**Background**

A state purchasing office is tendering for robot arms for the welding and cutting cells of railway workshops and technical colleges. The cells do TIG and laser welding, and laser and plasma cutting. Operators complain that their present arms wander off small contours at speed. The office wants a floor-standing six-axis robot arm, 150 a year. Each cell already has a floor plate and a control cabinet.

**Goals**

- Carry a 20 kg tool whose centre of mass lies up to 80 mm in front of the tool flange and 50 mm off its axis.
- Reach 1,664 mm from the column's axis to the wrist centre, and 1,100 mm behind that axis without turning the column.
- Turn the column at least 150° each way.
- Move the three main axes at 160°/s or more, wrist roll and bend at 360°/s, and tool twist at 540°/s.
- Return to a taught point within ±0.1 mm. A small error in one joint should disturb the path as little as possible.
- Hold its posture when the power fails.

**Constraints**

- Mass: 355 kg at most, without the cabinet.
- Supply: three-phase 200 V, with 7.9 kW of motors in total.
- Floor plate: four M16 bolts on a 300 mm square, and two 12 mm pins at (172, 112) and (-172, -112) mm from its centre.
- Tool flange: ISO 9409-1-63-4-M6.
- Indoors, 5 to 40 °C, with spatter and grinding dust. No cable may lie open along the last 700 mm of the arm.
- Workshop staff must be able to buy replacement bearings and seals on the open market, by standard designation or size.
- Price: €25,000 at most for the arm alone.

# The design

**What the tool asks of the joints**

The tool's centre of mass lies 115 + 80 = 195 mm from the bend axis and 50 mm aside, so 201 mm away. It loads wrist bend and roll with 20 × 9.81 × 0.201 = 39 N m, and twist with 10 N m. The worst posture for the main axes is full forward reach.

**Keeping a shoulder error out of the path**

| Choice | Taken | Rejected, and why |
|---|---|---|
| Arm linkage | Rod and lever hold the elbow's reference level | Plain serial arm: a shoulder error also tilts the forearm |
| Elbow drive | Motor and reducer at the elbow, turning against the lever | Motor at the shoulder pushing the forearm by a rod: the rod passes dead centre before the forearm can go over backwards |
| Column cables | Through a hollow reducer, motor offset | Motor on the axis: the cables must loop outside through 340° |
| Twist motor | In the forearm, with belt and mitre gears | On the wrist: its cables would bend beside the torch |

An error of 0.01° at the shoulder moves the wrist by 760 × 0.000175 = 0.13 mm with the linkage. In a serial arm at full reach the radius is 1,502 mm and the error 0.26 mm. The price is the mass of rod, lever and pins.

With 760 mm between shoulder and elbow, a 150 mm elbow offset and a 750 mm forearm, forward reach is 185 + 760 sin 70° + √(750² + 150²) = 1,664 mm. Leaning 60° back gives 760 sin 60° + 765 − 185 = 1,238 mm behind the column. The forearm swings beside the lower arm, so it can pass over the top.

**The rod near dead centre**

Each rod pin lies 280 mm behind its joint axis and 28 mm above it. The rod's line then stays 122 mm from the arm's line at full forward lean and 116 mm at full backward lean. Level pins would leave 96 and 140 mm. At the elbow's peak of 1,500 N m the rod carries 1,500 / 0.116 = 13 kN. Its 53 × 24 mm shank sits mostly behind the line of its eyes to clear the lever's hub. Pull and bending together give about 35 MPa.

**A lower arm that must not twist**

The tool's centre of mass can stand 0.97 m off the lower arm's line, so a side force there twists the arm. An 8 mm cast web closes its channel into a box. I estimate 530 kN m/rad, still to be tested. A 200 N side push at 0.97 m would then move the tool 200 × 0.97² / 530,000 = 0.36 mm.

**Six drives against their loads**

Estimated masses are 65 kg for the lower arm, 37 kg for the linkage, 33 kg for the elbow and 23 kg for forearm and wrist. The lever does not tilt, so everything past the elbow loads the shoulder as if it hung at the elbow axis. Counting the whole rod there too gives 113 × 9.81 × 0.714 + 65 × 9.81 × 0.357 = 1,019 N m. The elbow carries 190 N m from the tool, 135 from the forearm and 49 from itself. I put the wrist's own parts at 5 kg, centred 40 mm from the bend axis, which adds 5 × 9.81 × 0.04 = 2 N m to bend and roll.

| Axis | Standing load, N m | Axis rated / peak, N m | Motor × ratio, N m | Speed, °/s |
|---|---|---|---|---|
| J1 column | none | 1,100 / 2,900 | 12 × 120.75 = 1,449 | 195 |
| J2 shoulder | 1,019 | 1,150 / 3,000 | 12 × 121 = 1,452 | 190 |
| J3 elbow | 374 | 600 / 1,500 | 7.2 × 121 = 871 | 180 |
| J4 roll | 41 | 54 / 200 | 1.9 × 75 = 143 | 400 |
| J5 bend | 41 | 51 / 127 | 1.27 × 75 = 95 | 400 |
| J6 twist | 10 | 33 / 73 | 1.27 × 50 = 64 | 592 |

J1 only accelerates. About 190 kg m² at full reach gives 2,900 / 190 = 15 rad/s², before the motor's own inertia. J6 can lose 8°/s when J5 moves at full speed, because bending also turns the mitre pair; the controller corrects for this.

The shoulder's bolted joint has margin: eighteen M10 screws at 45 kN on a 140 mm circle hold 18 × 45 × 0.15 × 0.07 = 8.5 kN m by friction, against a 3 kN m peak. A crossed roller bearing of 120 × 180 × 25 in the arm's head carries the elbow's sideways overhang.

**Iron below the elbow, aluminium beyond it**

Each kilogram past the elbow costs the shoulder 7 N m, so the elbow, forearm and wrist are aluminium. At 150 a year, sand patterns suit the price aim better than die-casting tools or machining from solid.

| Pieces | Material | Process and what it asks |
|---|---|---|
| Base | cast iron | Sand cast round one core; draft, machined pads |
| Turret, lower arm, lever, rod | ductile iron | Sand cast; 2.5 mm stock on most machined faces |
| Elbow housing, forearm, wrist body, belt covers | aluminium A356 | Sand cast; fork bores cut in one clamping |
| Sheet covers, conduit brackets | steel DC01 | Laser cut, folded where needed; bend radius of one thickness |
| Connector plate, motor plates | mild steel S235 | Laser cut |
| Spur gears | alloy steel 42CrMo4 | Turned, hobbed, induction hardened |
| Rod pins, wrist shafts | alloy steel 42CrMo4 | Turned, journals ground |
| Lever shaft, cartridge, tool flange, cable tubes, small rings | steel C45 | Turned |
| Forearm ring, neck ring, J6 sleeve | aluminium 6061-T6 | Turned |

Motors, reducers, bearings, seals, belts, pulleys, mitre gears, buffers and connectors are bought. J1 and J2 share one motor type, and J5 and J6 another.

**Cables through four turning joints**

Four trunks rise through the column in a PTFE-lined tube and twist 170° over 0.65 m, or 262°/m; the cable is rated for 360°/m. Two conduits pass the shoulder in a free loop. At the elbow, which swings 260° against the lower arm, four flat cables lie in a chain that rolls at 45 mm radius inside the arm and winds round the head. The wrist leads twist 180° over 0.55 m through the hollow roll drive. None of the arm's own cables lies open on the forearm.

**Where each axis ends**

A lug under the turret meets a sleeved pin at 171.7° either way. Polyurethane buffers catch the lower arm and the elbow within a few degrees past their software limits. The three wrist axes have software limits only.

**Building and servicing it**

1. Bolt the J1 reducer into the turret and lower both onto the base. Add the J1 and J2 drives.
2. Bolt on the lower arm, with its head bearing fitted. Pass the lever's shaft through the head, then pin the rod.
3. Build the elbow on the bench and bolt it to the shaft. Add the forearm ring, then the forearm with its wrist.
4. Fit the wrist motors and belts. Pull in the harness, grease the chambers and close the covers.

Diamond pins clock the reducers. Pairs of 4 mm holes take a zeroing gauge on J1 to J5, and a pair of notches serves J6. The cable chain draws out through the arm once its two end brackets are undone. Three M16 threads take lifting eyes.

**Check against the brief**

| Target | Verdict |
|---|---|
| 20 kg tool, offset as given | Met for standing torque: every axis is within its rating, the shoulder closest at 1,019 of 1,150 N m. Not shown for a moving cycle: the mean torque on each motor and reducer has to be worked out before release |
| Reach 1,664 mm; 1,100 mm behind | Met: 1,664 and 1,238 mm |
| Column ±150° | Met: ±170° |
| Speeds | Met: 180°/s at the slowest main axis, 400°/s roll and bend, 592°/s twist |
| ±0.1 mm; small path error | Repeatability to be tested; the linkage halves the effect of a shoulder error at full reach |
| Holds without power | To be tested; every motor has a brake |
| 355 kg | Missed: the links add up to 382 kg, of which the turret with its drives is 159 |
| 200 V, 7.9 kW | Met: 2 × 2.5 + 1.5 + 0.6 + 2 × 0.4 = 7.9 kW |
| Floor plate, tool flange | Met: floor holes, screw circle, 40 mm pilot, dowel and 80 mm rim; the flange's front 8 mm are turned down to that rim, since a tool that centres on it wouldn't go over the neck's 94 mm |
| Temperature, spatter and dust | To be tested |
| No open cable on the last 700 mm | Met for the arm's own cables; missed for the tool's leads, which have no way through the wrist and must run outside; they need a closed, spatter-proof hose clamped along the forearm, and how far it lets the elbow and the wrist turn has to be tested |
| Replacement bearings, seals | Met for those fitted separately, by standard designation or size; a reducer's own bearings come only with the reducer, and the buyer must still be asked whether changing the whole unit will do |
| €25,000 | Not costed; sand castings, folded sheet and shared motors serve it, but castings, bought units and assembly must be priced before release |

The extra mass buys stiffness in the turret and arm, but 382 − 355 = 27 kg must come off, and as much more as the hose for the tool's leads will weigh; the turret is the first place to save, then the lower arm and the base. How thin their walls can go before the path suffers has to be worked out. The hubs of turret and elbow, the forearm and the belt covers are heavy enough in places to risk shrinkage, so the first castings are X-rayed there.

The model that follows still has the heavy castings, and no hose for the tool's leads. Both must be put right before the arm is released for production.

design.py (build123d, millimetres) builds the pieces and their assembly, and ends with product, the parts list, where each made piece names the folder of its shop programs. Its other words: bodies: what moves as one, the first standing still; joins: how the copies of a body hold; joints: a tree, each at 0 in the pose drawn; loops: pins that close a linkage; couples: gears, screws, belts and cables; cables: drawn only; order: each copy with the way it comes from, and how far; show: about six seconds of the product at work; stands: false if it is held, hung or bolted down; mounted: what a wall, door or bench holds; part_of: the larger machine; carries: the load of its use; yearly: how many are made in a year; spec: the ratings, loads, sizes and flows of such a product; drives: what moves each axis; tools: tool points with their payload. Part 1 of 5:

FILE: design.py
"""Six-axis welding and cutting robot with a parallel link: 20 kg payload, 1,664 mm reach to the wrist centre."""
import math
from dataclasses import dataclass, field, replace
from functools import cache

from build123d import *


# ---------------------------------------------------------------- axes and pose
SHOULDER_X, SHOULDER_Z = 185, 525
ARM_LENGTH, ELBOW_OFFSET, FOREARM_LENGTH, FLANGE_DISTANCE = 760, 150, 750, 115
LEVER_X, LEVER_Z = -280, 28  # each rod pin, from the shoulder or the elbow axis
ARM_LEAN, FOREARM_RISE, WRIST_BEND = 40, 41, 126  # back from upright, up from level, down from straight

WORLD = Location()
SHOULDER = Pos(SHOULDER_X, 0, SHOULDER_Z)
ARM = SHOULDER * Rot(0, -ARM_LEAN, 0)
LEVER = Pos((ARM * Pos(0, 0, ARM_LENGTH)).position)
ROD = SHOULDER * Pos(LEVER_X, 0, LEVER_Z) * Rot(0, -ARM_LEAN, 0)
ELBOW = LEVER * Rot(0, -FOREARM_RISE, 0)
FOREARM = ELBOW * Pos(0, 0, ELBOW_OFFSET)
WRIST = FOREARM * Pos(FOREARM_LENGTH, 0, 0) * Rot(0, WRIST_BEND - 90, 0)  # the flange looks along its -z
X, Y, Z = Vector(1, 0, 0), Vector(0, 1, 0), Vector(0, 0, 1)


# ---------------------------------------------------------------- sketches and plain features
def point(axis, u, v, w):
    """The point at u, v in a sketch across that axis, w along it."""
    return Vector({"x": (w, u, v), "y": (u, w, v), "z": (u, v, w)}[axis])


def polar(d, count, first=0, centre=(0, 0)):
    turns = [math.radians(first + 360 * k / count) for k in range(count)]
    return [(centre[0] + d / 2 * math.cos(t), centre[1] + d / 2 * math.sin(t)) for t in turns]


def corners(*spots):
    """An outline from its corners (u, v, radius), anticlockwise. An outline is the list of circles that it wraps; hollow ones are negative."""
    circles = []
    for before, (u, v, r), after in zip(spots[-1:] + spots[:-1], spots, spots[1:] + spots[:1]):
        a, b = ((Vector(p[:2]) - Vector(u, v)).normalized() for p in (before, after))
        centre = Vector(u, v) + (a + b) * (r / abs(a.cross(b).Z))
        circles.append((centre.X, centre.Y, math.copysign(r, b.cross(a).Z)))
    return circles


def oblong(u0, u1, v0, v1, r):
    return corners((u0, v0, r), (u1, v0, r), (u1, v1, r), (u0, v1, r))


def square(size, r):
    return oblong(-size / 2, size / 2, -size / 2, size / 2, r)


def rim(outline, axis="z", w=0, inset=0):
    """The outline as a wire of arcs and their tangents."""
    circles = [(u, v, r - inset) for u, v, r in outline]
    ways = [math.atan2(b[1] - a[1], b[0] - a[0]) - math.acos((a[2] - b[2]) / math.dist(a[:2], b[:2])) for a, b in zip(circles, circles[1:] + circles[:1])]
    on = lambda c, t: point(axis, c[0] + c[2] * math.cos(t), c[1] + c[2] * math.sin(t), w)
    edges = []
    for k, c in enumerate(circles):
        sweep = (ways[k] - ways[k - 1]) % math.tau if c[2] > 0 else -((ways[k - 1] - ways[k]) % math.tau)
        if c[2]:
            edges.append(Edge.make_three_point_arc(on(c, ways[k - 1]), on(c, ways[k - 1] + sweep / 2), on(c, ways[k])))
        edges.append(Edge.make_line(on(c, ways[k]), on(circles[(k + 1) % len(circles)], ways[k])))
    return Wire(edges)


def side_wall(a, b, way):
    """The plane or cone between two edges of a drafted outline."""
    if a.geom_type == GeomType.LINE:
        return Face(Wire.make_polygon([a @ 0, a @ 1, b @ 1, b @ 0]))
    return Face.revolve(Edge.make_line(a @ 0, b @ 0), math.degrees(a.length / a.radius), Axis(a.arc_center, (a @ 0 - a.arc_center).cross(a % 0)))


def slab(outline, axis, start, end, draft=0, edges=(0, 0)):
    """The outline drawn along an axis: full size at start, drafted toward end, with a radius on the edge of either face."""
    if draft:
        ends = [rim(outline, axis, start), rim(outline, axis, end, abs(end - start) * math.tan(math.radians(draft)))]
        solid = Solid(Shell([Face(wire) for wire in ends] + [side_wall(a, b, point(axis, 0, 0, 1)) for a, b in zip(*(wire.edges() for wire in ends))]))
    else:
        solid = Solid.extrude(Face(rim(outline, axis, start)), point(axis, 0, 0, end - start))
    for w, radius in zip((start, end), edges):
        if radius:
            solid = solid.fillet(radius, [e for e in solid.edges() if all(abs((e @ t).dot(point(axis, 0, 0, 1)) - w) < 1e-3 for t in (0, 0.5, 1))])
    return solid


def lofted(axis, sections, ruled=False):
    """A body through sections (w, outline)."""
    return Solid.make_loft([rim(outline, axis, w) for w, outline in sections], ruled)


def half_section(profile, axis="z", centre=(0, 0)):
    """The sketch of a round piece from its corners (r, w) or (r, w, radius)."""
    spots = [point(axis, centre[0] + p[0], centre[1], p[1]) for p in profile]
    face = Face(Wire.make_polygon(spots))
    for spot, p in zip(spots, profile):
        if len(p) > 2:
            face = face.fillet_2d(p[2], [face.vertices().sort_by_distance(spot)[0]])
    return face


def turned(profile, axis="z", centre=(0, 0)):
    return Solid.revolve(half_section(profile, axis, centre), 360, Axis(point(axis, *centre, 0), point(axis, 0, 0, 1)))


def peg(d, axis, start, end, centre=(0, 0)):
    return Solid.make_cylinder(d / 2, abs(end - start), Plane(point(axis, *centre, start), z_dir=point(axis, 0, 0, end - start)))


def boss(d, at, way, length, edge=3):
    """A round cast boss from a point, with a rounded end."""
    return Plane(at, z_dir=way).location * turned([(0, 0), (d / 2, 0), (d / 2, length, edge), (0, length)])


def facing(at, way, x_way):
    """The place of a piece whose z looks that way."""
    return Plane(at, x_dir=x_way, z_dir=way).location


def turn(frame, way):
    return (frame * Pos(way)).position - frame.position


def sleeve(bore, outside, start, end, lead=0.3):
    """The profile of a plain ring with broken edges."""
    a, b = bore / 2, outside / 2
    return [(a + lead, start), (b - lead, start), (b, start + lead), (b, end - lead), (b - lead, end), (a + lead, end), (a, end - lead), (a, start + lead)]


def keyway(bore, key, start, end):
    return slab(oblong(0, keyway_top(bore, key), -key / 2, key / 2, 0), "z", start, end)


def keyway_top(bore, key):
    return bore / 2 + 0.4 * key + 0.2


def key_on(shaft, key, start, end):
    """A parallel key that stands in its shaft on the +x side."""
    return slab([(0, start + key / 2, key / 2), (0, end - key / 2, key / 2)], "x", shaft / 2 - 0.6 * key, shaft / 2 + 0.4 * key)


# ---------------------------------------------------------------- what the machines cut
PITCH = {3: 0.5, 4: 0.7, 5: 0.8, 6: 1, 8: 1.25, 10: 1.5, 12: 1.75, 16: 2}
TAP_DRILL = {3: 2.5, 4: 3.3, 5: 4.2, 6: 5, 8: 6.8, 10: 8.5, 12: 10.2, 16: 14}
CLEARANCE = {3: 3.4, 4: 4.5, 5: 5.5, 6: 6.6, 8: 9, 10: 11, 12: 13.5, 16: 18}
HEAD = {3: 5.5, 4: 7, 5: 8.5, 6: 10, 8: 13, 10: 16, 12: 18, 16: 24}
HEXAGON = {3: 2.5, 4: 3, 5: 4, 6: 5, 8: 6, 10: 8, 12: 10, 16: 14}
COUNTERBORE = {4: 8, 5: 10, 6: 11, 8: 14, 10: 17.5}
STOCK = 2.5  # left on castings where they are machined
FIT = 0.03  # off a spigot
PILOT_PLAY, TIGHT, PRESS = 0.08, 0.02, 0.07  # off a large pilot; off a bore that a bearing is pressed into; on a seat that holds by its press alone
JOURNAL = 0.01  # on a ground seat that an inner ring is pressed onto (k5), or off one that it slides onto (g5)
CORD, GLAND_DEPTH, GLAND_WIDTH = 2, 1.6, 2.4  # every O-ring is squeezed 20% and fills 82% of its gland


@dataclass
class Hole:
    """A hole at full diameter to depth; with a thread, d is the thread's size."""
    at: Vector
    way: Vector
    d: float
    depth: float
    thread: float = 0
    flat: bool = False
    reamed: bool = False

    @property
    def drill(self):
        return TAP_DRILL[self.d] if self.thread else self.d

    @property
    def tip(self):
        return self.depth + (0 if self.flat else 0.3 * self.drill)

    @property
    def solid(self):
        mouth = [(self.d / 2, 0), (self.d / 2, self.thread), (self.drill / 2, self.thread)] if self.thread else [(self.d / 2, 0)]
        return Plane(self.at, z_dir=self.way).location * turned([(0, 0), *mouth, (self.drill / 2, self.depth), (0, self.tip)])

    def seen_from(self, place):
        back = place.inverse()
        return replace(self, at=(back * Pos(self.at)).position, way=turn(back, self.way))


def tapped(at, way, size, thread):
    return Hole(Vector(at), Vector(way), size, thread + 2 * PITCH[size], thread)


@dataclass
class Seat:
    """A round seat or face, cut along an axis from start down to its floor, with a lead-in chamfer at its mouth."""
    axis: str
    centre: tuple
    d: float
    start: float
    floor: float
    lead: float = 0
    fits: bool = False
    island: float = 0  # a spigot that is left standing
    roughed: bool = False  # milled out in an earlier set-up, and only bored in this one

    @property
    def solid(self):
        r, down = self.d / 2, math.copysign(self.lead, self.floor - self.start)
        mouth = [(r + self.lead, self.start), (r, self.start + down)] if self.lead else [(r, self.start)]
        return turned([(self.island / 2, self.start), *mouth, (r, self.floor), (self.island / 2, self.floor)], self.axis, self.centre)


def fit_seat(axis, centre, d, start, floor, lead=0.8):
    return Seat(axis, centre, d, start, floor, lead, True)


@dataclass
class Flat:
    """A face or pocket inside an outline, cut along an axis from start down to its floor."""
    axis: str
    outline: list
    start: float
    floor: float

    @property
    def solid(self):
        return slab(self.outline, self.axis, self.start, self.floor)


def cut(features):
    return [feature.solid for feature in features]


def local(holes, place):
    return [hole.seen_from(place) for hole in holes]


@dataclass
class Screws:
    """Socket screws whose heads bear at level and point one way (1 or -1) along an axis, through grip and into a thread."""
    size: int
    length: float
    axis: str
    level: float
    way: int
    spots: list
    grip: float
    sunk: float = 0
    frame: Location = field(default_factory=Location)

    @property
    def along(self):
        return turn(self.frame, point(self.axis, 0, 0, self.way))

    def points(self, depth=0):
        return [(self.frame * Pos(point(self.axis, u, v, self.level + self.way * depth))).position for u, v in self.spots]

    @property
    def places(self):
        return [Plane(at, z_dir=-self.along).location for at in self.points()]

    def clear(self):
        sunk = [Hole(at, self.along, COUNTERBORE[self.size], self.sunk, flat=True) for at in self.points(-self.sunk)] if self.sunk else []
        return sunk + [Hole(at, self.along, CLEARANCE[self.size], self.grip + 0.5) for at in self.points()]

    def tapped(self):
        return [tapped(at, self.along, self.size, math.ceil(self.length - self.grip + 2 * PITCH[self.size])) for at in self.points(self.grip)]


DOWEL_LENGTH, GAUGE_HOLE = {4: 10, 6: 14, 10: 24}, (4, 6)
DIAMOND_LAND, DIAMOND_FLANK, DIAMOND_PRESS = 0.15, 30, 0.02  # the width of a dowel's lands, as a share of its diameter; the angle of its flats; on its shank (p6), so that it can't turn


@dataclass
class Dowel:
    """A diamond pin across the joint face at level, its lands along its circle: pressed into the link behind it, it points one way (1 or -1) along the frame's z."""
    d: int
    level: float
    way: int
    circle: float
    angle: float
    frame: Location

    @property
    def face(self):
        return self.frame * Rot(0, 0, self.angle) * facing((self.circle / 2, 0, self.level), self.way * Z, X)

    @property
    def place(self):
        return self.face * Pos(0, 0, -DOWEL_LENGTH[self.d] / 2)

    def hole(self, side):
        return [Hole(self.face.position, turn(self.face, side * Z), self.d, DOWEL_LENGTH[self.d] / 2 + 1, reamed=True)]

    def behind(self):
        return self.hole(-1)

    def ahead(self):
        return self.hole(1)


def gauge_hole(at, way):
    """One of a pair across a joint; the zeroing gauge's two pins drop into both only at that axis's zero."""
    return Hole(Vector(at), Vector(way).normalized(), *GAUGE_HOLE, reamed=True)


def radial(r, angle, y, centre=(0, 0)):
    """A point on a rim round a y axis, and the way from there to the axis."""
    at = point("y", *polar(2 * r, 1, angle, centre)[0], y)
    return at, (point("y", *centre, y) - at).normalized()


def own(ring, kind, dowel=None):
    """A ring's clearance or tapped holes, and its dowel's, in the unit that its frame places."""
    return local(getattr(ring, kind)() + (dowel.ahead() if dowel else []), ring.frame)


def threads(holes):
    return [{"male": False, "d": h.d, "pitch": PITCH[h.d], "from": h.at, "to": h.at + h.way * h.thread} for h in holes if h.thread]


def stud(size, length):
    return {"male": True, "d": size, "pitch": PITCH[size], "from": [0, 0, 0], "to": [0, 0, -length]}


# ---------------------------------------------------------------- folded sheet
K_FACTOR = 0.38  # every bend has an inside radius of one thickness


def legs(path):
    """Fold angles and lengths, corner to corner, along the underside's path after its first leg; folds to the left go up."""
    ways = [Vector(b) - Vector(a) for a, b in zip(path, path[1:])]
    return [(math.degrees(math.atan2(a.cross(b).Z, a.dot(b))), b.length) for a, b in zip(ways, ways[1:])]


@dataclass
class Sheet:
    """A flat outline at a place, with flanges (a, b, legs) that fold along its edge from a to b."""
    place: Location
    thickness: float
    outline: list
    flanges: list = field(default_factory=list)
    windows: list = field(default_factory=list)

    def setback(self, angle):
        return self.thickness * (2 if angle > 0 else 1) * math.tan(math.radians(abs(angle) / 2))

    def base(self):
        face = Face(rim(self.outline), [rim(window) if len(window) > 1 else Wire.make_circle(window[0][2], Plane((*window[0][:2], 0))) for window in self.windows])
        for a, b, folds in self.flanges:
            face = face.cut(self.edge(a, b) * Face(rim(oblong(-self.setback(folds[0][0]), 999, -999, 999, 0))))
        return face.faces()[0]

    @staticmethod
    def edge(a, b):
        return facing((*a, 0), Z, (Vector(b) - Vector(a)).cross(Z))

    def folds(self):
        """For each fold: its edge in the flat, width, angle, where it starts and ends, where its leg ends, and how the flat lies before and after it."""
        t = self.thickness
        for a, b, folds in self.flanges:
            edge, lies, start = self.edge(a, b), Location(), -self.setback(folds[0][0])
            for (angle, length), (following, _) in zip(folds, folds[1:] + [(0, 0)]):
                allowance = math.radians(abs(angle)) * t * (1 + K_FACTOR)
                pivot = Pos(start, 0, 2 * t if angle > 0 else -t)
                before, lies = lies, lies * pivot * Rot(0, -angle, 0) * pivot.inverse() * Pos(-allowance, 0, 0)
                end = start + allowance + length - self.setback(angle) - self.setback(following)
                yield edge, math.dist(a, b), angle, start, start + allowance, end, before, lies
                start = end

    @property
    def solids(self):
        t, made = self.thickness, [Solid.extrude(self.base(), Z * self.thickness)]
        for edge, width, angle, start, bent, end, before, after in self.folds():
            hinge = Axis((start, 0, 2 * t if angle > 0 else -t), (0, -math.copysign(1, angle), 0))
            made.append(edge * before * Solid.revolve(Face(rim(oblong(0, width, 0, t, 0), "x", start)), abs(angle), hinge))
            made.append(edge * after * slab(oblong(bent, end, 0, width, 0), "z", 0, t))
        return [self.place * solid for solid in made]


def folded(sheet, holes):
    with BuildPart() as piece:
        add(sheet.solids)
        if holes:
            add(cut(holes), mode=Mode.SUBTRACT)
    return piece.part


def machined(casting, features):
    with BuildPart() as piece:
        add(casting)
        for solid in cut(f for f in features if not isinstance(f, Hole)):
            add(solid, mode=Mode.SUBTRACT)
        if holes := [f for f in features if isinstance(f, Hole)]:
            add(cut(holes), mode=Mode.SUBTRACT)
    return piece.part


def revolved(profile, *less):
    with BuildPart() as piece:
        revolve(half_section(profile), Axis.Z)
        if less:
            add(list(less), mode=Mode.SUBTRACT)
    return piece.part


# ---------------------------------------------------------------- gear teeth
PRESSURE_ANGLE = math.radians(20)
BACKLASH = 0.08


def half_tooth(module, teeth, r):
    """Half the angle that an involute tooth takes at radius r."""
    involute = lambda a: math.tan(a) - a
    base = module * teeth / 2 * math.cos(PRESSURE_ANGLE)
    return (math.pi / 2 - BACKLASH / module) / teeth + involute(PRESSURE_ANGLE) - involute(math.acos(min(base / r, 1)))


def tooth_gaps(module, teeth, start, end):
    """The gaps of a spur gear that has a tooth on its x axis."""
    pitch, at = module * teeth / 2, lambda r, a: Vector(r * math.cos(a), r * math.sin(a), start)
    root, form, past = pitch - 1.25 * module, pitch - 0.85 * module, pitch + 1.2 * module
    side = lambda r, s: at(r, s * (math.pi / teeth - half_tooth(module, teeth, r)))
    edges = [Edge.make_three_point_arc(side(form, s), side(pitch, s), side(past, s)) for s in (-1, 1)]
    edges += [Edge.make_three_point_arc(side(form, -1), at(root, 0), side(form, 1)), Edge.make_line(side(past, -1), side(past, 1))]
    gap = Solid.extrude(Face(Wire(edges)), Z * (end - start))
    return [Rot(0, 0, 360 * (k + 0.5) / teeth) * gap for k in range(teeth)]


# ---------------------------------------------------------------- bought units: servo motors, reducers, bearings
@dataclass
class Motor:
    """An AC servo motor: its flange's face on z = 0, the shaft toward +z, key and sockets on the +x side. Lengths count back from that face."""
    name: str
    size: float
    flange: float
    stator: float
    brake: float
    length: float
    spigot: float
    circle: float
    screw: int
    shaft: float
    reach: float
    key: float
    grams: tuple  # stator, rotor, brake, encoder
    shoulder = 7
    spigot_height = 3
    recess = spigot_height + GLAND_DEPTH  # the depth of its seat, with room for an O-ring

    @property
    def spots(self):
        return polar(self.circle, 4, 45)

    @property
    def power_socket(self):
        return Vector(0.6 * self.size, 0, -0.7 * self.stator)

    @property
    def signal_socket(self):
        return Vector(0.58 * self.size, 0, -self.stator - 0.1 * self.size)


def make_stator(motor, holes):
    notch = motor.spots[0][0] - HEAD[motor.screw] / 2 - 2
    with BuildPart() as stator:
        add(slab(square(motor.size, motor.size / 10), "z", -motor.stator, 0))
        add([Rot(0, 0, 90 * k) * slab(oblong(notch, 200, notch, 200, motor.screw), "z", -motor.stator, -motor.flange) for k in range(4)], mode=Mode.SUBTRACT)
        add([Rot(0, 0, 90 * k) * slab(oblong(0.485 * motor.size, 200, -0.22 * motor.size, 0.22 * motor.size, 1), "z", -motor.stator, -motor.flange - 4) for k in (1, 2, 3)], mode=Mode.SUBTRACT)
        add(peg(motor.spigot - FIT, "z", 0, motor.spigot_height))
        add(peg(0.2 * motor.size, "x", 0.4 * motor.size, motor.power_socket.X, (0, motor.power_socket.Z)))
        add([peg(0.5 * motor.size + 1, "z", -motor.stator + 6, -motor.flange), peg(motor.shaft + 5.2, "z", -motor.stator, 5), *cut(holes)], mode=Mode.SUBTRACT)
    return stator.part


def make_rotor(motor, holes=()):
    core, journal, shaft = motor.size / 4, motor.shaft / 2 + 2.5, motor.shaft / 2
    with BuildPart() as rotor:
        revolve(half_section([(0, -motor.brake - 10), (journal / 2, -motor.brake - 10), (journal / 2, -motor.brake), (journal, -motor.brake), (journal, -motor.stator - 14), (1.3 * core, -motor.stator - 14),
                              (1.3 * core, -motor.stator - 9), (journal, -motor.stator - 9), (journal, -motor.stator + 8), (core, -motor.stator + 8), (core, -motor.flange - 2), (journal, -motor.flange - 2),
                              (journal, motor.shoulder), (shaft, motor.shoulder), (shaft, motor.reach - 0.5), (shaft - 0.5, motor.reach), (0, motor.reach)]), Axis.Z)
        add(key_on(motor.shaft, motor.key, motor.shoulder + 1, motor.reach - 1))
        if holes:
            add(cut(holes), mode=Mode.SUBTRACT)
    return rotor.part


def make_brake(motor):
    with BuildPart() as brake:
        add(turned([(0, -motor.brake), (0.45 * motor.size, -motor.brake, 2), (0.45 * motor.size, -motor.stator), (0, -motor.stator)]))
        add([peg(0.12 * motor.size, "z", -motor.brake - 2, -motor.stator, spot) for spot in polar(0.84 * motor.size, 4, 45)])
        add([peg(0.65 * motor.size + 2, "z", -motor.stator - 14.3, -motor.stator - 8.7), peg(motor.shaft + 5.2, "z", -motor.brake, -motor.stator)], mode=Mode.SUBTRACT)
    return brake.part


def make_encoder(motor):
    r, duct, socket = max(0.2 * motor.size, 21), 0.07 * motor.size, motor.signal_socket
    with BuildPart() as encoder:
        revolve(half_section([(0, -motor.length), (r, -motor.length, 4), (r, -motor.brake), (motor.shaft / 2 + 3, -motor.brake), (motor.shaft / 2 + 3, -motor.brake - 10.5), (0, -motor.brake - 10.5)]), Axis.Z)
        add(slab(oblong(r - 3, 0.52 * motor.size, -duct, duct, 1), "z", -motor.brake - 8, -motor.brake))
        add(slab(oblong(0.45 * motor.size, 0.52 * motor.size, -duct, duct, 1), "z", -motor.brake, -motor.stator - 1))
        add(peg(1.8 * duct, "x", 0.5 * motor.size, socket.X, (0, socket.Z)))
    return encoder.part


@dataclass
class Reducer:
    """A reducer unit with its own output bearing: the output's face on z = 0, the case and the input toward +z."""
    name: str
    output: float
    output_length: float
    bore: float
    body: float
    front: float
    flange: float
    flange_from: float
    flange_to: float
    length: float
    grams: tuple  # case, output, input
    cam: tuple = ()  # a wave generator's diameter, and where it starts and ends
    rings: tuple = ()  # the bores of its O-rings: in the case's groove, and in the recess of the output's face

    @property
    def groove_z(self):
        return self.flange_to + 8

    def wave_generator(self, play=0):
        d, start, end = self.cam
        return turned(sleeve(self.bore - 2, d + 2 * play, start - play, end + play))


def make_reducer_case(unit, holes):
    inside, body, flange = unit.output / 2 + 0.3, (unit.body - FIT) / 2, (unit.flange - FIT) / 2
    root, low, high = unit.body / 2 - GLAND_DEPTH, unit.groove_z - GLAND_WIDTH / 2, unit.groove_z + GLAND_WIDTH / 2
    groove = [(body, low), (root, low), (root, high), (body, high)] if unit.rings else []
    back = [(body, unit.flange_to), *groove, (body, unit.length)] if unit.length > unit.flange_to else []
    return revolved([(inside, unit.front), (body, unit.front), (body, unit.flange_from), (flange, unit.flange_from), (flange, unit.flange_to), *back, (inside, unit.length)], *cut(holes))


def make_reducer_output(unit, holes):
    recess = [peg(unit.rings[1] + 2 * GLAND_WIDTH, "z", 0, GLAND_DEPTH)] if unit.rings else []
    return revolved(sleeve(unit.bore, unit.output - FIT, 0, unit.output_length, 0.5), *recess, *cut(holes), *([unit.wave_generator(0.05)] if unit.cam else []))


def ball_row(bore, outside, width, play=0):
    return Pos(0, 0, width / 2) * Solid.make_torus((bore + outside) / 4, 0.15 * (outside - bore) + play)


def make_inner_ring(bore, outside, width):
    """The inner ring, with the row of balls or rollers as one ring"""
    with BuildPart() as ring:
        revolve(half_section(sleeve(bore, bore + 0.3 * (outside - bore), 0, width)), Axis.Z)
        add(ball_row(bore, outside, width))
    return ring.part


def make_outer_ring(bore, outside, width):
    return revolved(sleeve(bore + 0.3 * (outside - bore) + 0.6, outside, 0, width), ball_row(bore, outside, width, 0.04))


def make_lip_seal(bore, outside, width):
    """Its open side, toward +z, faces the grease; lip and rim are drawn free, into shaft and bore."""
    a, b = bore / 2 - 0.3, outside / 2 + 0.1
    return revolved([(a + 1, 0), (b, 0), (b, width), (b - 1.5, width), (b - 1.5, 1.5), (a + 2.5, 1.5), (a + 2, width - 1), (a, width - 1.5), (a, width - 2.5)])


def make_o_ring(bore):
    with BuildPart() as ring:
        Torus((bore + CORD) / 2, CORD / 2)
    return ring.part


def hexagon(across, start, end):
    return slab([(u, v, 0) for u, v in polar(across / math.cos(math.pi / 6), 6)], "z", start, end)


@cache
def make_screw(size, length):
    r, head, tip = size / 2, HEAD[size] / 2, min(0.12 * size, 0.6)
    return revolved([(0, -length), (r - tip, -length), (r, tip - length), (r, 0), (head, 0), (head, 0.9 * size), (0.9 * head, size), (0, size)], hexagon(HEXAGON[size], 0.45 * size, size))


def make_set_screw(size, length):
    return revolved([(0, -length), (0.38 * size, -length), (size / 2, 0.12 * size - length), (size / 2, 0), (0, 0)], hexagon(size / 2, -0.4 * length, 0))


def make_dowel(d, length):
    r = (d + JOURNAL) / 2
    return revolved([(0, 0), (r - 0.3, 0), (r, 0.8), (r, length - 0.8), (r - 0.3, length), (0, length)])


def make_diamond_pin(d, length):
    """A round shank, and a head that bears only on two lands on its y axis: it clocks a joint and leaves the centring to the spigot."""
    shank, head, shoulder, slope = (d + DIAMOND_PRESS) / 2, (d - FIT) / 2, length / 2 - 0.5, math.tan(math.radians(DIAMOND_FLANK))
    waist = DIAMOND_LAND * d / 2 + head * slope
    with BuildPart() as pin:
        revolve(half_section([(0, shoulder), (head, shoulder), (head, length - 0.8), (head - 0.3, length), (0, length)]), Axis.Z)
        add(slab([(waist, 0, 0), (0, waist / slope, 0), (-waist, 0, 0), (0, -waist / slope, 0)], "z", 0, length), mode=Mode.INTERSECT)
        add(turned([(0, 0), (shank - 0.3, 0), (shank, 0.8), (shank, shoulder), (0, shoulder)]))
    return pin.part


LINER_WALL, LINER_SQUEEZE = 1.5, 0.3


def make_liner(seat, length):
    """A thin plastic tube with rounded mouths, in which the cables twist; it is drawn free, and squeezed as it is pushed in."""
    outside = (seat + LINER_SQUEEZE) / 2
    inside = outside - LINER_WALL
    return revolved([(inside, 0, 1), (outside - 0.3, 0), (outside, 2), (outside, length - 2), (outside - 0.3, length), (inside, length, 1)])


def make_cable_clamp(leads, half, depth, screws):
    """A split block that stands on z = 0 and grips each lead (diameter, x) along y, at that depth."""
    with BuildPart() as clamp:
        add(slab(oblong(-half, half, -7, 7, 2), "z", 0, 2 * depth))
        add([peg(d + 0.1, "y", -8, 8, (u, depth)) for d, u in leads] + cut(own(screws, "tapped")), mode=Mode.SUBTRACT)
    return clamp.part


def make_ring_lug():
    with BuildPart() as lug:
        extrude(Face(rim([(0, 0, 5), (LUG_LENGTH - 3, 0, 2)]), [Wire.make_circle(2.65)]), LUG, dir=Z)
        add(peg(4.4, "x", 8, LUG_LENGTH, (0, LUG_WIRE)))
    return lug.part


def make_standoff(size, height, holes):
    with BuildPart() as standoff:
        add([hexagon(HEAD[size], 0, height), peg(size, "z", -2 * size, 0)])
        add(cut(holes), mode=Mode.SUBTRACT)
    return standoff.part


# ---------------------------------------------------------------- the drives, and where they sit
MAIN_MOTOR = Motor("AC servo motor 200 V 2.5 kW 12 Nm 4000 rpm max, 180 square, with oil seal, 24 V brake and absolute encoder", 180, 18, 86, 148, 170, 114.3, 200, 12, 28, 42, 8, (10500, 3600, 4200, 400))
J3_MOTOR = Motor("AC servo motor 200 V 1.5 kW 7.2 Nm 4000 rpm max, 130 square, with oil seal, 24 V brake and absolute encoder", 130, 12, 118, 150, 168, 110, 145, 8, 22, 40, 6, (4600, 1500, 1800, 300))
J4_MOTOR = Motor("AC servo motor 200 V 600 W 1.9 Nm 5000 rpm max, 80 square, with oil seal, 24 V brake and absolute encoder", 80, 8, 72, 104, 124, 70, 90, 5, 16, 35, 5, (1500, 500, 700, 120))
WRIST_MOTOR = Motor("AC servo motor 200 V 400 W 1.27 Nm 5000 rpm max, 60 square, with oil seal, 24 V brake, absolute encoder and flying leads", 60, 7, 62, 92, 110, 50, 70, 4, 14, 21, 5, (850, 300, 400, 100))
J1_REDUCER = Reducer("hollow cycloidal reducer 1176 Nm, 36.75:1, RV-120C size", 176, 62, 71, 199, 4, 250, 24, 42, 72, (5800, 9400, 1100), rings=(195, 112))
J2_REDUCER = Reducer("cycloidal reducer 1225 Nm, 121:1, RV-125N size", 172, 80, 33, 186, 6, 221, 28, 52, 80, (4600, 9300, 800), rings=(182, 112))
J3_REDUCER = Reducer("cycloidal reducer 600 Nm, 121:1, RV-60N size", 136, 69, 38, 150, 3, 183, 24, 42, 69, (3000, 5900, 350), rings=(146, 74))
J4_REDUCER = Reducer("hollow strain wave reducer size 32, 50:1, 99 Nm rated, 281 peak, with crossed roller bearing", 112, 54, 46, 120, 20, 142, 24, 36, 54, (800, 1900, 700), (80, 30, 46), (116, 74))
J5_REDUCER = Reducer("high-torque strain wave reducer size 25, 50:1, 51 Nm rated, 127 peak, sealed, with crossed roller bearing", 74, 45, 15, 86, 3, 107, 38, 46, 46, (760, 580, 160), (62, 26, 38))
J6_REDUCER = Reducer("high-torque strain wave reducer size 20, 50:1, 33 Nm rated, 73 peak, sealed, with crossed roller bearing", 56, 37, 19, 72, 6, 93, 27, 35, 38, (520, 370, 90), (50, 22, 33))
J1_RATIO, J2_RATIO, J3_RATIO, J4_RATIO, WRIST_RATIO = 36.75, 121, 121, 50, 50  # input against case, since every motor but J6's rides with its reducer's case
J1_MODULE, J1_PINION_TEETH, J1_GEAR_TEETH = 2, 28, 92
J4_MODULE, J4_PINION_TEETH, J4_GEAR_TEETH = 1.5, 40, 60
MITRE_MODULE, MITRE_TEETH, MITRE_BACK, MITRE_HUB, MITRE_BORE, MITRE_KEY = 1.5, 20, 28, 20, 10, 3
BELT_PITCH, BELT_WIDTH, BELT_BACK, SMALL_PULLEY_TEETH, LARGE_PULLEY_TEETH = 5, 9, 1.7, 24, 36

J1_OUTPUT_Z, J1_MOTOR_X, J1_MOTOR_Z, J1_GEAR_Z = 62, -J1_MODULE * (J1_PINION_TEETH + J1_GEAR_TEETH) / 2, 183, 140
J2_OUTPUT_Y, J2_MOTOR_Y = -72, 92
J3_OUTPUT_Y, J3_MOTOR_Y = -112, -18
J4_OUTPUT_X, J4_MOTOR_X, J4_MOTOR_Z = 250, 146, ELBOW_OFFSET + J4_MODULE * (J4_PINION_TEETH + J4_GEAR_TEETH) / 2
FORK_SIDE, FORK_GAP, MOTOR_PLATE = 68, 52, 4.76
J5_MOTOR_X, J6_MOTOR_X, J5_OUTPUT_Y, J6_OUTPUT_Z, J6_HUB_Z, J6_WASHER = 545, 440, -22, -100, 20, 1.5
CARTRIDGE_Y, CARTRIDGE_FACE, NECK_RING_Z = 40, 46, 3

J1_AT = Pos(0, 0, J1_OUTPUT_Z)
J1_GEAR_AT = Pos(0, 0, J1_GEAR_Z) * Rot(0, 0, 180 / J1_GEAR_TEETH)
J1_MOTOR_AT = facing((J1_MOTOR_X, 0, J1_MOTOR_Z), -Z, Y)
J2_AT = facing((0, J2_OUTPUT_Y, 0), Y, X)  # from the shoulder: the case on the turret, the output on the arm
J2_MOTOR_AT = facing((SHOULDER_X, J2_MOTOR_Y, SHOULDER_Z), -Y, -Z)
J3_AT = facing((0, J3_OUTPUT_Y, 0), Y, X)  # the case on the elbow, the output on the lever
J3_MOTOR_AT = facing((0, J3_MOTOR_Y, 0), -Y, -Z)
J4_AT = facing((J4_OUTPUT_X, 0, ELBOW_OFFSET), -X, Z)
J4_OUTPUT_AT = facing((J4_OUTPUT_X, 0, 0), -X, Z)
J4_INPUT_AT = J4_AT * Rot(0, 0, 180 / J4_GEAR_TEETH)
J4_MOTOR_AT = facing((J4_MOTOR_X, 0, J4_MOTOR_Z), X, Y)
J5_AT = facing((FOREARM_LENGTH, J5_OUTPUT_Y, 0), -Y, X)
J5_OUTPUT_AT = facing((0, J5_OUTPUT_Y, 0), -Y, X)
J5_MOTOR_AT = facing((J5_MOTOR_X, MOTOR_PLATE - FORK_SIDE, 0), -Y, -X)
J6_MOTOR_AT = facing((J6_MOTOR_X, FORK_SIDE - MOTOR_PLATE, 0), Y, -X)
J6_AT = Pos(0, 0, J6_OUTPUT_Z)
CROSS_AT = facing((0, 0, 0), Y, Z)  # the J6 cross shaft, on the J5 axis

# Screws are class 12.9 with thread locker; the J1 motor's, the two input screws, plugs and nipples take thread sealant, and covers a bead of sealant.
J1_OUTPUT_SCREWS = Screws(12, 40, "z", -22, 1, polar(140, 9), 22, frame=J1_AT)
J1_CASE_SCREWS = Screws(10, 35, "z", J1_REDUCER.flange_from, 1, polar(233, 12, 15), 18, frame=J1_AT)
J1_GEAR_SCREWS = Screws(6, 22, "z", 13, -1, polar(100, 6), 13, 7, J1_GEAR_AT)
J1_MOTOR_SCREWS = Screws(12, 35, "z", -MAIN_MOTOR.flange, 1, MAIN_MOTOR.spots, MAIN_MOTOR.flange, frame=J1_MOTOR_AT)
J1_PINION_SCREW = Screws(8, 20, "z", MAIN_MOTOR.reach + 5, -1, [(0, 0)], 5, frame=J1_MOTOR_AT)
J2_OUTPUT_SCREWS = Screws(10, 35, "z", -18, 1, polar(140, 18), 18, 10, J2_AT)
J2_CASE_SCREWS = Screws(10, 40, "z", J2_REDUCER.flange_from, 1, polar(203, 16), 24, frame=SHOULDER * J2_AT)
J2_MOTOR_SCREWS = replace(J1_MOTOR_SCREWS, frame=J2_MOTOR_AT)
J2_INPUT_SCREW = replace(J1_PINION_SCREW, frame=J2_MOTOR_AT)
J3_OUTPUT_SCREWS = Screws(10, 80, "z", -63, 1, polar(104, 12), 63, 45, J3_AT)
J3_CASE_SCREWS = Screws(8, 35, "z", J3_REDUCER.flange_from, 1, polar(168, 16, 11.25), 18, frame=J3_AT)
J3_MOTOR_SCREWS = Screws(8, 25, "z", -J3_MOTOR.flange, 1, J3_MOTOR.spots, J3_MOTOR.flange, frame=J3_MOTOR_AT)
J3_INPUT_SCREW = Screws(6, 20, "z", J3_MOTOR.reach + 6, -1, [(0, 0)], 6, frame=J3_MOTOR_AT)
J4_OUTPUT_SCREWS = Screws(6, 25, "z", -12, 1, polar(92, 8, 22.5), 12, frame=J4_OUTPUT_AT)
J4_CASE_SCREWS = Screws(5, 22, "z", J4_REDUCER.flange_from, 1, polar(132, 12, 15), 12, frame=J4_AT)
J4_MOTOR_SCREWS = Screws(5, 16, "z", -J4_MOTOR.flange, 1, J4_MOTOR.spots, J4_MOTOR.flange, frame=J4_MOTOR_AT)
J4_PINION_SCREW = Screws(5, 12, "z", J4_MOTOR.reach + 3, -1, [(0, 0)], 3, frame=J4_MOTOR_AT)
J5_OUTPUT_SCREWS = Screws(6, 80, "z", J5_OUTPUT_Y - CARTRIDGE_FACE, 1, [s for k, s in enumerate(polar(56, 12)) if k not in (3, 8, 9, 10)], CARTRIDGE_FACE - J5_OUTPUT_Y,
                          frame=J5_OUTPUT_AT)  # through the steel cartridge and the wrist; none where the dowel and the neck are
J5_CASE_SCREWS = Screws(4, 12, "z", J5_REDUCER.flange_from + 4, -1, polar(97, 12, 15), 4, 4, J5_AT)
J5_MOTOR_SCREWS = Screws(4, 10, "z", MOTOR_PLATE, -1, WRIST_MOTOR.spots, MOTOR_PLATE, frame=J5_MOTOR_AT)
J6_MOTOR_SCREWS = replace(J5_MOTOR_SCREWS, frame=J6_MOTOR_AT)
J6_OUTPUT_SCREWS = Screws(5, 12, "z", -4, 1, polar(29, 8)[1:], 4, 5, J6_AT)
J6_INPUT_SCREW = Screws(3, 8, "z", J6_HUB_Z - J6_WASHER, 1, [(0, 0)], 2, frame=J6_AT)
J6_CASE_SCREWS = Screws(4, 25, "z", 18, 1, polar(82, 8, 22.5), J6_REDUCER.flange_to - 18, 18 - NECK_RING_Z, J6_AT)

# One dowel clocks each reducer's case and output, the lever and the forearm
J1_OUTPUT_DOWEL, J1_CASE_DOWEL = Dowel(10, 0, 1, 140, 20, J1_AT), Dowel(10, J1_REDUCER.flange_to, -1, 233, 90, J1_AT)
J2_OUTPUT_DOWEL, J2_CASE_DOWEL = Dowel(10, 0, 1, 84, 90, J2_AT), Dowel(10, J2_REDUCER.flange_to, -1, 203, 11.25, SHOULDER * J2_AT)
J3_OUTPUT_DOWEL, J3_CASE_DOWEL = Dowel(6, 0, 1, 104, 15, J3_AT), Dowel(6, J3_REDUCER.flange_to, -1, 168, 0, J3_AT)
J4_OUTPUT_DOWEL, J4_CASE_DOWEL = Dowel(6, 0, 1, 92, 180, J4_OUTPUT_AT), Dowel(4, J4_REDUCER.flange_to, -1, 132, 0, J4_AT)
J5_OUTPUT_DOWEL, J5_CASE_DOWEL = Dowel(6, 0, 1, 56, 90, J5_OUTPUT_AT), Dowel(4, J5_REDUCER.flange_from, 1, 97, 180, J5_AT)
J6_OUTPUT_DOWEL, J6_CASE_DOWEL = Dowel(4, 0, 1, 29, 0, J6_AT), Dowel(4, J6_REDUCER.flange_to, -1, 82, 0, J6_AT)

GEAR_BEARING, HEAD_BEARING, ROD_BEARING = (70, 90, 10), (120, 180, 25), (30, 55, 17)  # bore, outside, width
FORK_BEARING, CROSS_BEARING, J6_BEARING = (40, 68, 15), (15, 32, 9), (17, 35, 10)
J1_SEAL, J2_SEAL, J3_SEAL, J4_SEAL = (55, 68, 8), (45, 62, 8), (35, 50, 7), (32, 45, 7)
GEAR_BEARING_Z, J1_SEAL_Z, J2_SEAL_Y, J3_SEAL_Y, J4_SEAL_X = 162, 174.5, 62, -38, 150.5
TUBE_RING, LEVER_RING, J1_MOTOR_RING, J4_MOTOR_RING = 56, 74, 110, 66  # O-ring bores
COVER_SHEET, THIN_SHEET, PLATE_SHEET = 2.28, 1.52, MOTOR_PLATE
SLEEVE_HOLE, PLUG, CLINCH_HOLE = 28, (8, 8), 6.4

TOOTHED_WASHER, LUG, LUG_LENGTH, LUG_WIRE = 0.6, 0.8, 17, 2.3  # each casting that carries a motor or a connector is earthed
EARTH_POINTS = {"base": facing((-196, -75, 45), -X, Y), "turret": facing((-140, -114.5, 315), -Y, -Z), "lower arm": facing((105, -168, 534), -Y, -X),
                "elbow": facing((160, 100.5, 150), Y, Z), "forearm": facing((J4_OUTPUT_X + 12, 0, 61), X, Y)}
BONDING_SCREWS = {body: Screws(5, 10, "z", TOOTHED_WASHER + LUG, -1, [(0, 0)], TOOTHED_WASHER + LUG, frame=at) for body, at in EARTH_POINTS.items()}

# Each gear room is greased through its nipple or plug until clean grease comes from its outlet, which lies beyond the reducer and opens outside
GREASE_OUTLETS = {"J1": ("base", facing((-250, 121, 48), Y, X), 19), "J2": ("turret", SHOULDER * facing((-93, 50, 0), -X, Y), 28),
                  "J3": ("elbow", facing((-101.5, -37.5, 0), -X, Y), 44), "J4": ("elbow", facing((176, -42, 263), Z, X), 39)}  # body, mouth, depth
# The trunks from the base, each with its diameter and its place in the clamps: J1 power, J2 power, J3 to J6 power, signals
TRUNKS = [(11, 21.5), (11, 8.5), (15, -6.5), (11, -21.5)]


def outlet_holes(body):
    return [Hole(at.position, turn(at, -Z), PLUG[0], depth, PLUG[1] + 4) for on, at, depth in GREASE_OUTLETS.values() if on == body]


# ---------------------------------------------------------------- base
FOOT, FOOT_TOP, ANCHOR_SQUARE, DRUM, DRUM_TOP, DECK_UNDERSIDE = 372, 25, 300, 382, 159, 40
BOX_REAR, BOX_SIDE, BOX_BOTTOM, BOX_TOP, BASE_PARTING = -318, 121, 10, 130, 12
BATTERY_X, BATTERY_HEIGHT, BOARD_HEIGHT, BOARD_SIZE, BOARD_THICKNESS = -279, 55, 10, (66, 160), 1.6
RECEPTACLE_Y, RECEPTACLE_Z, RECEPTACLE_FLANGE = (55, -55), 70, 4
PLATE_X = BOX_REAR - PLATE_SHEET

ANCHOR_BOLTS = Screws(16, FOOT_TOP + 3, "z", FOOT_TOP + 3, -1, [(u * ANCHOR_SQUARE / 2, v * ANCHOR_SQUARE / 2) for u in (-1, 1) for v in (-1, 1)], FOOT_TOP)  # their ends, in the cell's floor plate, are left off
TUBE_SCREWS = Screws(5, 14, "z", DECK_UNDERSIDE - 5, 1, polar(74, 4, 45), 5)
PLATE_SCREWS = Screws(5, 12, "x", PLATE_X, 1, [(y, z) for y in (-110, 0, 110) for z in (19, 121)], PLATE_SHEET)
RECEPTACLE_SCREWS = Screws(4, 8, "x", PLATE_X - RECEPTACLE_FLANGE, 1, [s for y in RECEPTACLE_Y for s in polar(60, 4, 45, (y, RECEPTACLE_Z))], RECEPTACLE_FLANGE)
BATTERY_SCREWS = Screws(4, 8, "z", BOX_TOP + BATTERY_HEIGHT + THIN_SHEET, -1, [(BATTERY_X + x, y) for x in (-28, 28) for y in (-104, 104)], THIN_SHEET)
BOARD_SCREWS = Screws(3, 6, "z", BOX_TOP + BOARD_HEIGHT + BOARD_THICKNESS, -1, [(BATTERY_X + x, y) for x in (-28, 28) for y in (-74, 74)], BOARD_THICKNESS)
BOX_WALL = Pos(0, -BOX_SIDE, BASE_PARTING) * Rot(89, 0, 0)  # the connector box's drafted side
EARTH_SCREW = Screws(6, 8, "z", 0, -1, [(-271, 13)], 0, frame=BOX_WALL)
BOARD_AT = Pos(BATTERY_X, 0, BOX_TOP + BOARD_HEIGHT)
RECEPTACLES_AT = [facing((PLATE_X, y, RECEPTACLE_Z), -X, Y) for y in RECEPTACLE_Y]
BATTERY_WAY = (BATTERY_X, -95)
ANCHOR_HOLES = replace(ANCHOR_BOLTS, level=FOOT_TOP).clear()
BASE_DRAINS = [Hole(Vector(x, y, 64), -Z, 9, 26) for x, y in polar(290, 4, 45)]
BASE_DOWEL_HOLES = [Hole(Vector(s * 172, s * 112, 0), Z, 12, 15, reamed=True) for s in (-1, 1)]  # for two pins in the cell's floor plate
J1_OUTLET_AT, J1_OUTLET_WALL = GREASE_OUTLETS["J1"][1], 18
DRAIN_ENDS_AT = [facing((-9, 51, DECK_UNDERSIDE), -Z, X), J1_OUTLET_AT * facing((0, 0, -J1_OUTLET_WALL), -Z, X)]  # a hose leads from under the J1 reducer to its outlet
TRUNK_CLAMP_AT, TRUNK_CLAMP_THICKNESS = facing((-196, 0, 30), -X, -Y), 12
TRUNK_CLAMP_SCREWS = Screws(5, 20, "z", TRUNK_CLAMP_THICKNESS, -1, [(u, 6) for u in (-51, 51)], TRUNK_CLAMP_THICKNESS, frame=TRUNK_CLAMP_AT)
STOP_CENTRE, STOP_BOSS_TOP, STOP_PIN, STOP_PIN_Z, STOP_SLEEVE = (-152, 0), 88, (20, 50), 63, (26, 22)  # a lug under the turret meets the pin at 171.7 degrees either way

BASE_CUTS = [
    *[Flat("z", oblong(x - 78, x + 78, y - 78, y + 78, 10), -4, 0) for x, y in ANCHOR_BOLTS.spots],
    Seat("z", (0, 0), 166, DECK_UNDERSIDE - 4, DECK_UNDERSIDE), Seat("z", (0, 0), TUBE_RING + 2 * GLAND_WIDTH, DECK_UNDERSIDE, DECK_UNDERSIDE + GLAND_DEPTH),
    Seat("z", (0, 0), 236, J1_OUTPUT_Z + 7, J1_OUTPUT_Z + 3),
    fit_seat("z", (0, 0), J1_REDUCER.output, J1_OUTPUT_Z + 3, J1_OUTPUT_Z),
    fit_seat("z", (0, 0), J1_SEAL[0], J1_OUTPUT_Z, DECK_UNDERSIDE - 4),
    fit_seat("z", STOP_CENTRE, STOP_PIN[0] - TIGHT, STOP_BOSS_TOP, STOP_PIN_Z, 0),
    Flat("z", oblong(-335, -222, -135, 135, 10), BOX_TOP + 4, BOX_TOP),
    Flat("x", oblong(-135, 135, -5, 145, 10), BOX_REAR - 8, BOX_REAR),
    *[Hole(Vector(x, y, FOOT_TOP + 2), -Z, 34, 2, flat=True) for x, y in ANCHOR_BOLTS.spots],
    *ANCHOR_HOLES, *J1_OUTPUT_SCREWS.clear(), *TUBE_SCREWS.tapped(), *PLATE_SCREWS.tapped(), *BASE_DRAINS,
    *[tapped((x, y, BOX_TOP), -Z, s.size, 13) for s in (BATTERY_SCREWS, BOARD_SCREWS) for x, y in s.spots],
    Seat("z", BATTERY_WAY, SLEEVE_HOLE, BOX_TOP, BOX_TOP - 16),
    *EARTH_SCREW.tapped(), *BONDING_SCREWS["base"].tapped(), *TRUNK_CLAMP_SCREWS.tapped(),
    *J1_OUTPUT_DOWEL.behind(), *BASE_DOWEL_HOLES, gauge_hole((0, DRUM / 2 - 2, DRUM_TOP - 10), -Y),
    Hole(DRAIN_ENDS_AT[0].position, Z, PLUG[0], J1_OUTPUT_Z - DECK_UNDERSIDE + 1, 12), tapped(J1_OUTLET_AT.position, -Y, PLUG[0], J1_OUTLET_WALL + 3),
]


@cache
def base_body():
    pad = corners((88, FOOT / 2, 6), (88, 88, 20), (FOOT / 2, 88, 6), (FOOT / 2, FOOT / 2, 38))
    box = oblong(BOX_REAR - STOCK - 2, -130, -BOX_SIDE, BOX_SIDE, 8)
    with BuildPart() as body:
        revolve(half_section([(0, 3), (DRUM / 2 + 3, 3), (DRUM / 2 + 4, BASE_PARTING), (DRUM / 2 + 3, 20.5, 2), (DRUM / 2, 22, 3), (DRUM / 2 - 2.4, DRUM_TOP, 2), (0, DRUM_TOP)]), Axis.Z)
        for end, edge in ((3, 0), (20, 3)):
            add(slab(square(FOOT - 6, 36), "z", BASE_PARTING, end, 1, (0, edge)))
        for end, edge in ((-STOCK, 0), (FOOT_TOP + 2, 3)):
            add([Rot(0, 0, 90 * k) * slab(pad, "z", BASE_PARTING, end, 1, (0, edge)) for k in range(4)])
        add([slab(box, "z", BASE_PARTING, end, 1) for end in (BOX_BOTTOM, BOX_TOP + STOCK)])
    return body.part


def base_well():
    """The hollow over the deck, in which the turret's hub turns."""
    with BuildPart() as well:
        revolve(half_section([(0, J1_OUTPUT_Z + 3 + STOCK), (100, J1_OUTPUT_Z + 3 + STOCK), (108, J1_OUTPUT_Z), (172, J1_OUTPUT_Z, 8), (175, DRUM_TOP + 1), (0, DRUM_TOP + 1)]), Axis.Z)
        add(slab([(*STOP_CENTRE, 23), (STOP_CENTRE[0] - 30, 0, 23)], "z", J1_OUTPUT_Z - 1, STOP_BOSS_TOP, 2, (0, 3)), mode=Mode.SUBTRACT)
    return well.part


@cache
def base_room():
    with BuildPart() as room:
        revolve(half_section([(0, -5), (173, -5), (171, DECK_UNDERSIDE, 8), (82, DECK_UNDERSIDE), (78, DECK_UNDERSIDE - STOCK), (24, DECK_UNDERSIDE - STOCK), (24, 70), (0, 70)]), Axis.Z)
        add(slab(oblong(-103, 103, 26, 114, 10), "x", BOX_REAR - 10, -200))
        add(slab(oblong(-110, 110, 19, 119, 6), "x", BOX_REAR + 20, -196, edges=(0, 5)))
        add(slab(oblong(-45, 45, 8, 39, 8), "x", -176, -150))
        add(slab(corners((-230, 19, 3), (-185, 19, 10), (-170, 8, 3), (-160, 39, 3), (-186, 39, 10), (-200, 60, 3), (-230, 60, 3)), "y", -44, 44))
        add(boss(24, J1_OUTLET_AT.position, -Y, J1_OUTLET_WALL, 2), mode=Mode.SUBTRACT)
    return room.part


@cache
def base_casting():
    with BuildPart() as casting:
        add(base_body())
        add([base_well(), base_room()], mode=Mode.SUBTRACT)
    return casting.part


def make_base():
    return machined(base_casting(), BASE_CUTS)


J1_TUBE_BORE, J1_TUBE_LENGTH = 48, 155
J1_TUBE_AT = Pos(0, 0, DECK_UNDERSIDE)
J1_TUBE = [(J1_TUBE_BORE / 2 + 2, -5), (43.5, -5), (44, -4.5), (44, 0), ((J1_SEAL[0] - FIT) / 2, 0), ((J1_SEAL[0] - FIT) / 2, J1_TUBE_LENGTH - 2), (J1_SEAL[0] / 2 - 1, J1_TUBE_LENGTH),
           (J1_TUBE_BORE / 2 + 1, J1_TUBE_LENGTH), (J1_TUBE_BORE / 2, J1_TUBE_LENGTH - 1), (J1_TUBE_BORE / 2, -3)]
J1_TUBE_HOLES = local(TUBE_SCREWS.clear(), J1_TUBE_AT)


def make_j1_cable_tube():
    return revolved(J1_TUBE, *cut(J1_TUBE_HOLES))


def make_trunk_clamp():
    with BuildPart() as clamp:
        add([slab(oblong(-31, 31, -10.5, 11, 2), "z", 0, TRUNK_CLAMP_THICKNESS), slab(oblong(-57, 57, 1, 11, 2), "z", 0, TRUNK_CLAMP_THICKNESS)])
        add([peg(d + 0.1, "z", 0, TRUNK_CLAMP_THICKNESS, (-y, 0)) for d, y in TRUNKS] + cut(own(TRUNK_CLAMP_SCREWS, "clear")), mode=Mode.SUBTRACT)
    return clamp.part


CONNECTOR_PLATE = Sheet(facing((PLATE_X, 0, 0), X, Y), PLATE_SHEET, oblong(-119, 119, 11, 129, 4), windows=[[(y, RECEPTACLE_Z, 21)] for y in RECEPTACLE_Y])
CONNECTOR_PLATE_HOLES = PLATE_SCREWS.clear() + RECEPTACLE_SCREWS.tapped()


def make_connector_plate():
    return folded(CONNECTOR_PLATE, CONNECTOR_PLATE_HOLES)


def make_receptacle():
    with BuildPart() as receptacle:
        revolve(half_section([(0, -22), (20.5, -22), (20.5, 0), (22, 0), (22, 30), (19, 30), (19, 14), (0, 14)]), Axis.Z)
        add(slab(square(54, 5), "z", 0, RECEPTACLE_FLANGE))
        add([peg(2.4, "z", 14, 24, spot) for spot in polar(28, 14) + polar(14, 6)] + [slab(oblong(17, 20, -1.5, 1.5, 0), "z", 14, 30)])
        add(cut(local(RECEPTACLE_SCREWS.clear()[:4], RECEPTACLES_AT[0])), mode=Mode.SUBTRACT)
    return receptacle.part


def pan(u, v, depth, inset):
    """Four flanges folded down from a lid of 2u by 2v."""
    edges = [((inset - u, -v), (u - inset, -v)), ((u, inset - v), (u, v - inset)), ((u - inset, v), (inset - u, v)), ((-u, v - inset), (-u, inset - v))]
    return [(a, b, [(-90, depth)]) for a, b in edges]


BATTERY_BOX = Sheet(Pos(BATTERY_X, 0, BOX_TOP + BATTERY_HEIGHT), THIN_SHEET, oblong(-37, 37, -116, 116, 0), pan(37, 116, BATTERY_HEIGHT - 0.5, THIN_SHEET))


def make_battery_box():
    return folded(BATTERY_BOX, BATTERY_SCREWS.clear())


BOARD_OUTLINE = oblong(-BOARD_SIZE[0] / 2, BOARD_SIZE[0] / 2, -BOARD_SIZE[1] / 2, BOARD_SIZE[1] / 2, 0)
BOARD_HOLES, BOARD_HOLE, BOARD_PLUGS = [(x - BATTERY_X, y) for x, y in BOARD_SCREWS.spots], 3.2, [(-17, -64), (11, -64)]
CELL_COLUMNS, CELL_Y, HOLDER_PEGS, HOLDER_PEG = (1, 21), 4, [(-6, 2.75), (6, 49.25)], 2.6


def make_battery_board():
    with BuildPart() as board:
        extrude(Face(rim(BOARD_OUTLINE)), BOARD_THICKNESS, dir=Z)
        add([peg(BOARD_HOLE, "z", 0, BOARD_THICKNESS, spot) for spot in BOARD_HOLES], mode=Mode.SUBTRACT)
        add([peg(HOLDER_PEG, "z", 0, BOARD_THICKNESS, (x + u, CELL_Y + v)) for x in CELL_COLUMNS for u, v in HOLDER_PEGS], mode=Mode.SUBTRACT)
    return board.part


RATING_PLATE = Sheet(Location(), 0.61, oblong(0, 78, 0, 46, 2))
RATING_PLATE_AT = BOX_WALL * Pos(-300, 66, 0)


def make_rating_plate():
    return folded(RATING_PLATE, [])


# ---------------------------------------------------------------- turret
RIM, RIM_UNDERSIDE, HUB_UNDERSIDE = 430, 162, J1_OUTPUT_Z + J1_REDUCER.flange_to
SIDE_BOX_Y, CHAMBER_Y, CHAMBER_TOP, HOOD_TOP, HOOD_FRONT = -248, (-100, 124), 356, 436, 62
CHEEK, CHEEK_Y = 256, (-45, 42)
ROD_Y, ROD_EYE, ROD_EYE_WIDTH, FORK_SLOT, FORK_ROOM, PIN, PIN_HEAD = -197, 94, 38, 42, 45, ROD_BEARING[0], 48
BRACKET_PIN, BRACKET_Y, LEVER_Y = (SHOULDER_X + LEVER_X, SHOULDER_Z + LEVER_Z), (-236, -146), (-256, -156)
J2_CENTRE, POST, LIFT_BOSS = (SHOULDER_X, SHOULDER_Z), (0, -126), (4, -262)
BUFFER, BUFFER_STUD, POST_TOP = 36, (8, 12), 532
SIDE_BOX = [(-174, 203), (122, 203), (164, 304), (42, 345), (-174, 345)]
TOP_COVER_PATH = [(-226, CHAMBER_TOP), (-122, CHAMBER_TOP), (-55, HOOD_TOP), (HOOD_FRONT, HOOD_TOP)]
CONDUIT, CONDUIT_DEPTHS, CONDUIT_LEG, BUSH = 28, (24, 60), -22, 32
TURRET_CLAMP_AT = Pos(97, SIDE_BOX_Y, 301) * Rot(0, 18.6, 0) * facing((0, 0, 0), Y, -X)
TURRET_CLAMP_HOLE, TURRET_CLAMP_SPAN = 20, 58

SIDE_COVER_SCREWS = Screws(6, 14, "y", SIDE_BOX_Y - COVER_SHEET, 1, [(-162, 333), (-162, 215), (22, 215), (107, 216), (149, 298), (46, 332)], COVER_SHEET)
TOP_COVER_SCREWS = Screws(6, 14, "z", CHAMBER_TOP + COVER_SHEET, -1, [(-183, -103), (-178, 111)], COVER_SHEET)
TOP_FRONT_SCREWS = Screws(6, 14, "z", HOOD_TOP + COVER_SHEET, -1, [(x, y) for x in (-16, 48) for y in (-89, 112)], COVER_SHEET)
TURRET_CLAMP_SCREWS = Screws(5, 8, "z", -COVER_SHEET, 1, polar(TURRET_CLAMP_SPAN, 2), COVER_SHEET, frame=TURRET_CLAMP_AT)
NIPPLE_THREAD = 8
TURRET_NIPPLE = Screws(NIPPLE_THREAD, NIPPLE_THREAD, "y", SIDE_BOX_Y, 1, [(-34, 305)], 0)
NIPPLE_WALL = 18
HOSE_ENDS_AT = [facing(TURRET_NIPPLE.points(NIPPLE_WALL)[0], Y, X), facing((20, -70, J1_MOTOR_Z - 3), Z, X)]  # a hose leads from the nipple to the J1 gear room
BLOCK_SIZE, BLOCK_FOOT, BLOCK_SPAN = (36, 76, 36), 4, 88  # the harness's connector blocks
TURRET_BLOCK_AT = facing((-90, -112, 275), -Y, X)
TURRET_BLOCK_SCREWS = Screws(5, 12, "z", BLOCK_FOOT, -1, polar(BLOCK_SPAN, 2, 90), BLOCK_FOOT, frame=TURRET_BLOCK_AT)
J2_GROMMET_AT = facing((25, CHAMBER_Y[1], 328), Y, X)
PLUG_BOX, PLUG_BOX_Y, PLUG_BOX_WALL = (-166, -24, 203, 324), 200, 9  # room for the J1 motor's plugs, under a lid on the far side
PLUG_LID_SCREWS = Screws(5, 12, "y", PLUG_BOX_Y + COVER_SHEET, -1, [(x, z) for x in (PLUG_BOX[0] + 9, PLUG_BOX[1] - 9) for z in (PLUG_BOX[2] + 9, PLUG_BOX[3] - 9)], COVER_SHEET)
LOOP_CLAMP_AT, LOOP_CLAMP_DEPTH = facing((10, -23, HOOD_TOP), -Z, -X), 11  # it holds the trunks at the top of their loop, under the cover
LOOP_CLAMP_SCREWS = Screws(5, 12, "z", -COVER_SHEET, 1, polar(66, 2), COVER_SHEET, frame=LOOP_CLAMP_AT)
# Three M16 threads take the eye bolts of a sling, round the centre of mass
FAR_LIFT_BOSS, LIFT_THREAD = (-142, 143), 30
LIFT_POINTS = [Vector(*LIFT_BOSS, 346), Vector(*FAR_LIFT_BOSS, CHAMBER_TOP), Vector(SHOULDER_X, 22, SHOULDER_Z + CHEEK / 2 - 4)]
STOP_LUG = corners((133, 92, 3), (168, 92, 3), (168, 166, 0), (120, 166, 0), (120, 112, 0), (133, 112, 3))
PIN_SHOULDER, PIN_BUSH, PIN_SEAT, PIN_FLOAT = 38, 34, 4, 0.5  # the bores of the near and the far lug; the depth of the cap's seat, and what the head's is deeper


def fork_cuts(centre, sides):
    """The pin's bores through both lugs of a fork, cut from one side, with the slot's pads and the seats of its head and its cap."""
    near, far = sides
    return [Flat("z", oblong(centre[0] - 36, centre[0] + 36, ROD_Y - FORK_SLOT / 2, ROD_Y + FORK_SLOT / 2, 10), centre[1] + 24, centre[1] - 24),
            Seat("y", centre, 70, near - 4, near), Seat("y", centre, PIN_HEAD + 1, near, near + PIN_SEAT + PIN_FLOAT),
            fit_seat("y", centre, PIN_SHOULDER, near + PIN_SEAT + PIN_FLOAT, ROD_Y - FORK_SLOT / 2 + 4, 0.5), fit_seat("y", centre, PIN_BUSH, ROD_Y + FORK_SLOT / 2 - 4, far + 4, 0),
            Seat("y", centre, 70, far + 4, far), Seat("y", centre, PIN_HEAD + 1, far, far - PIN_SEAT)]
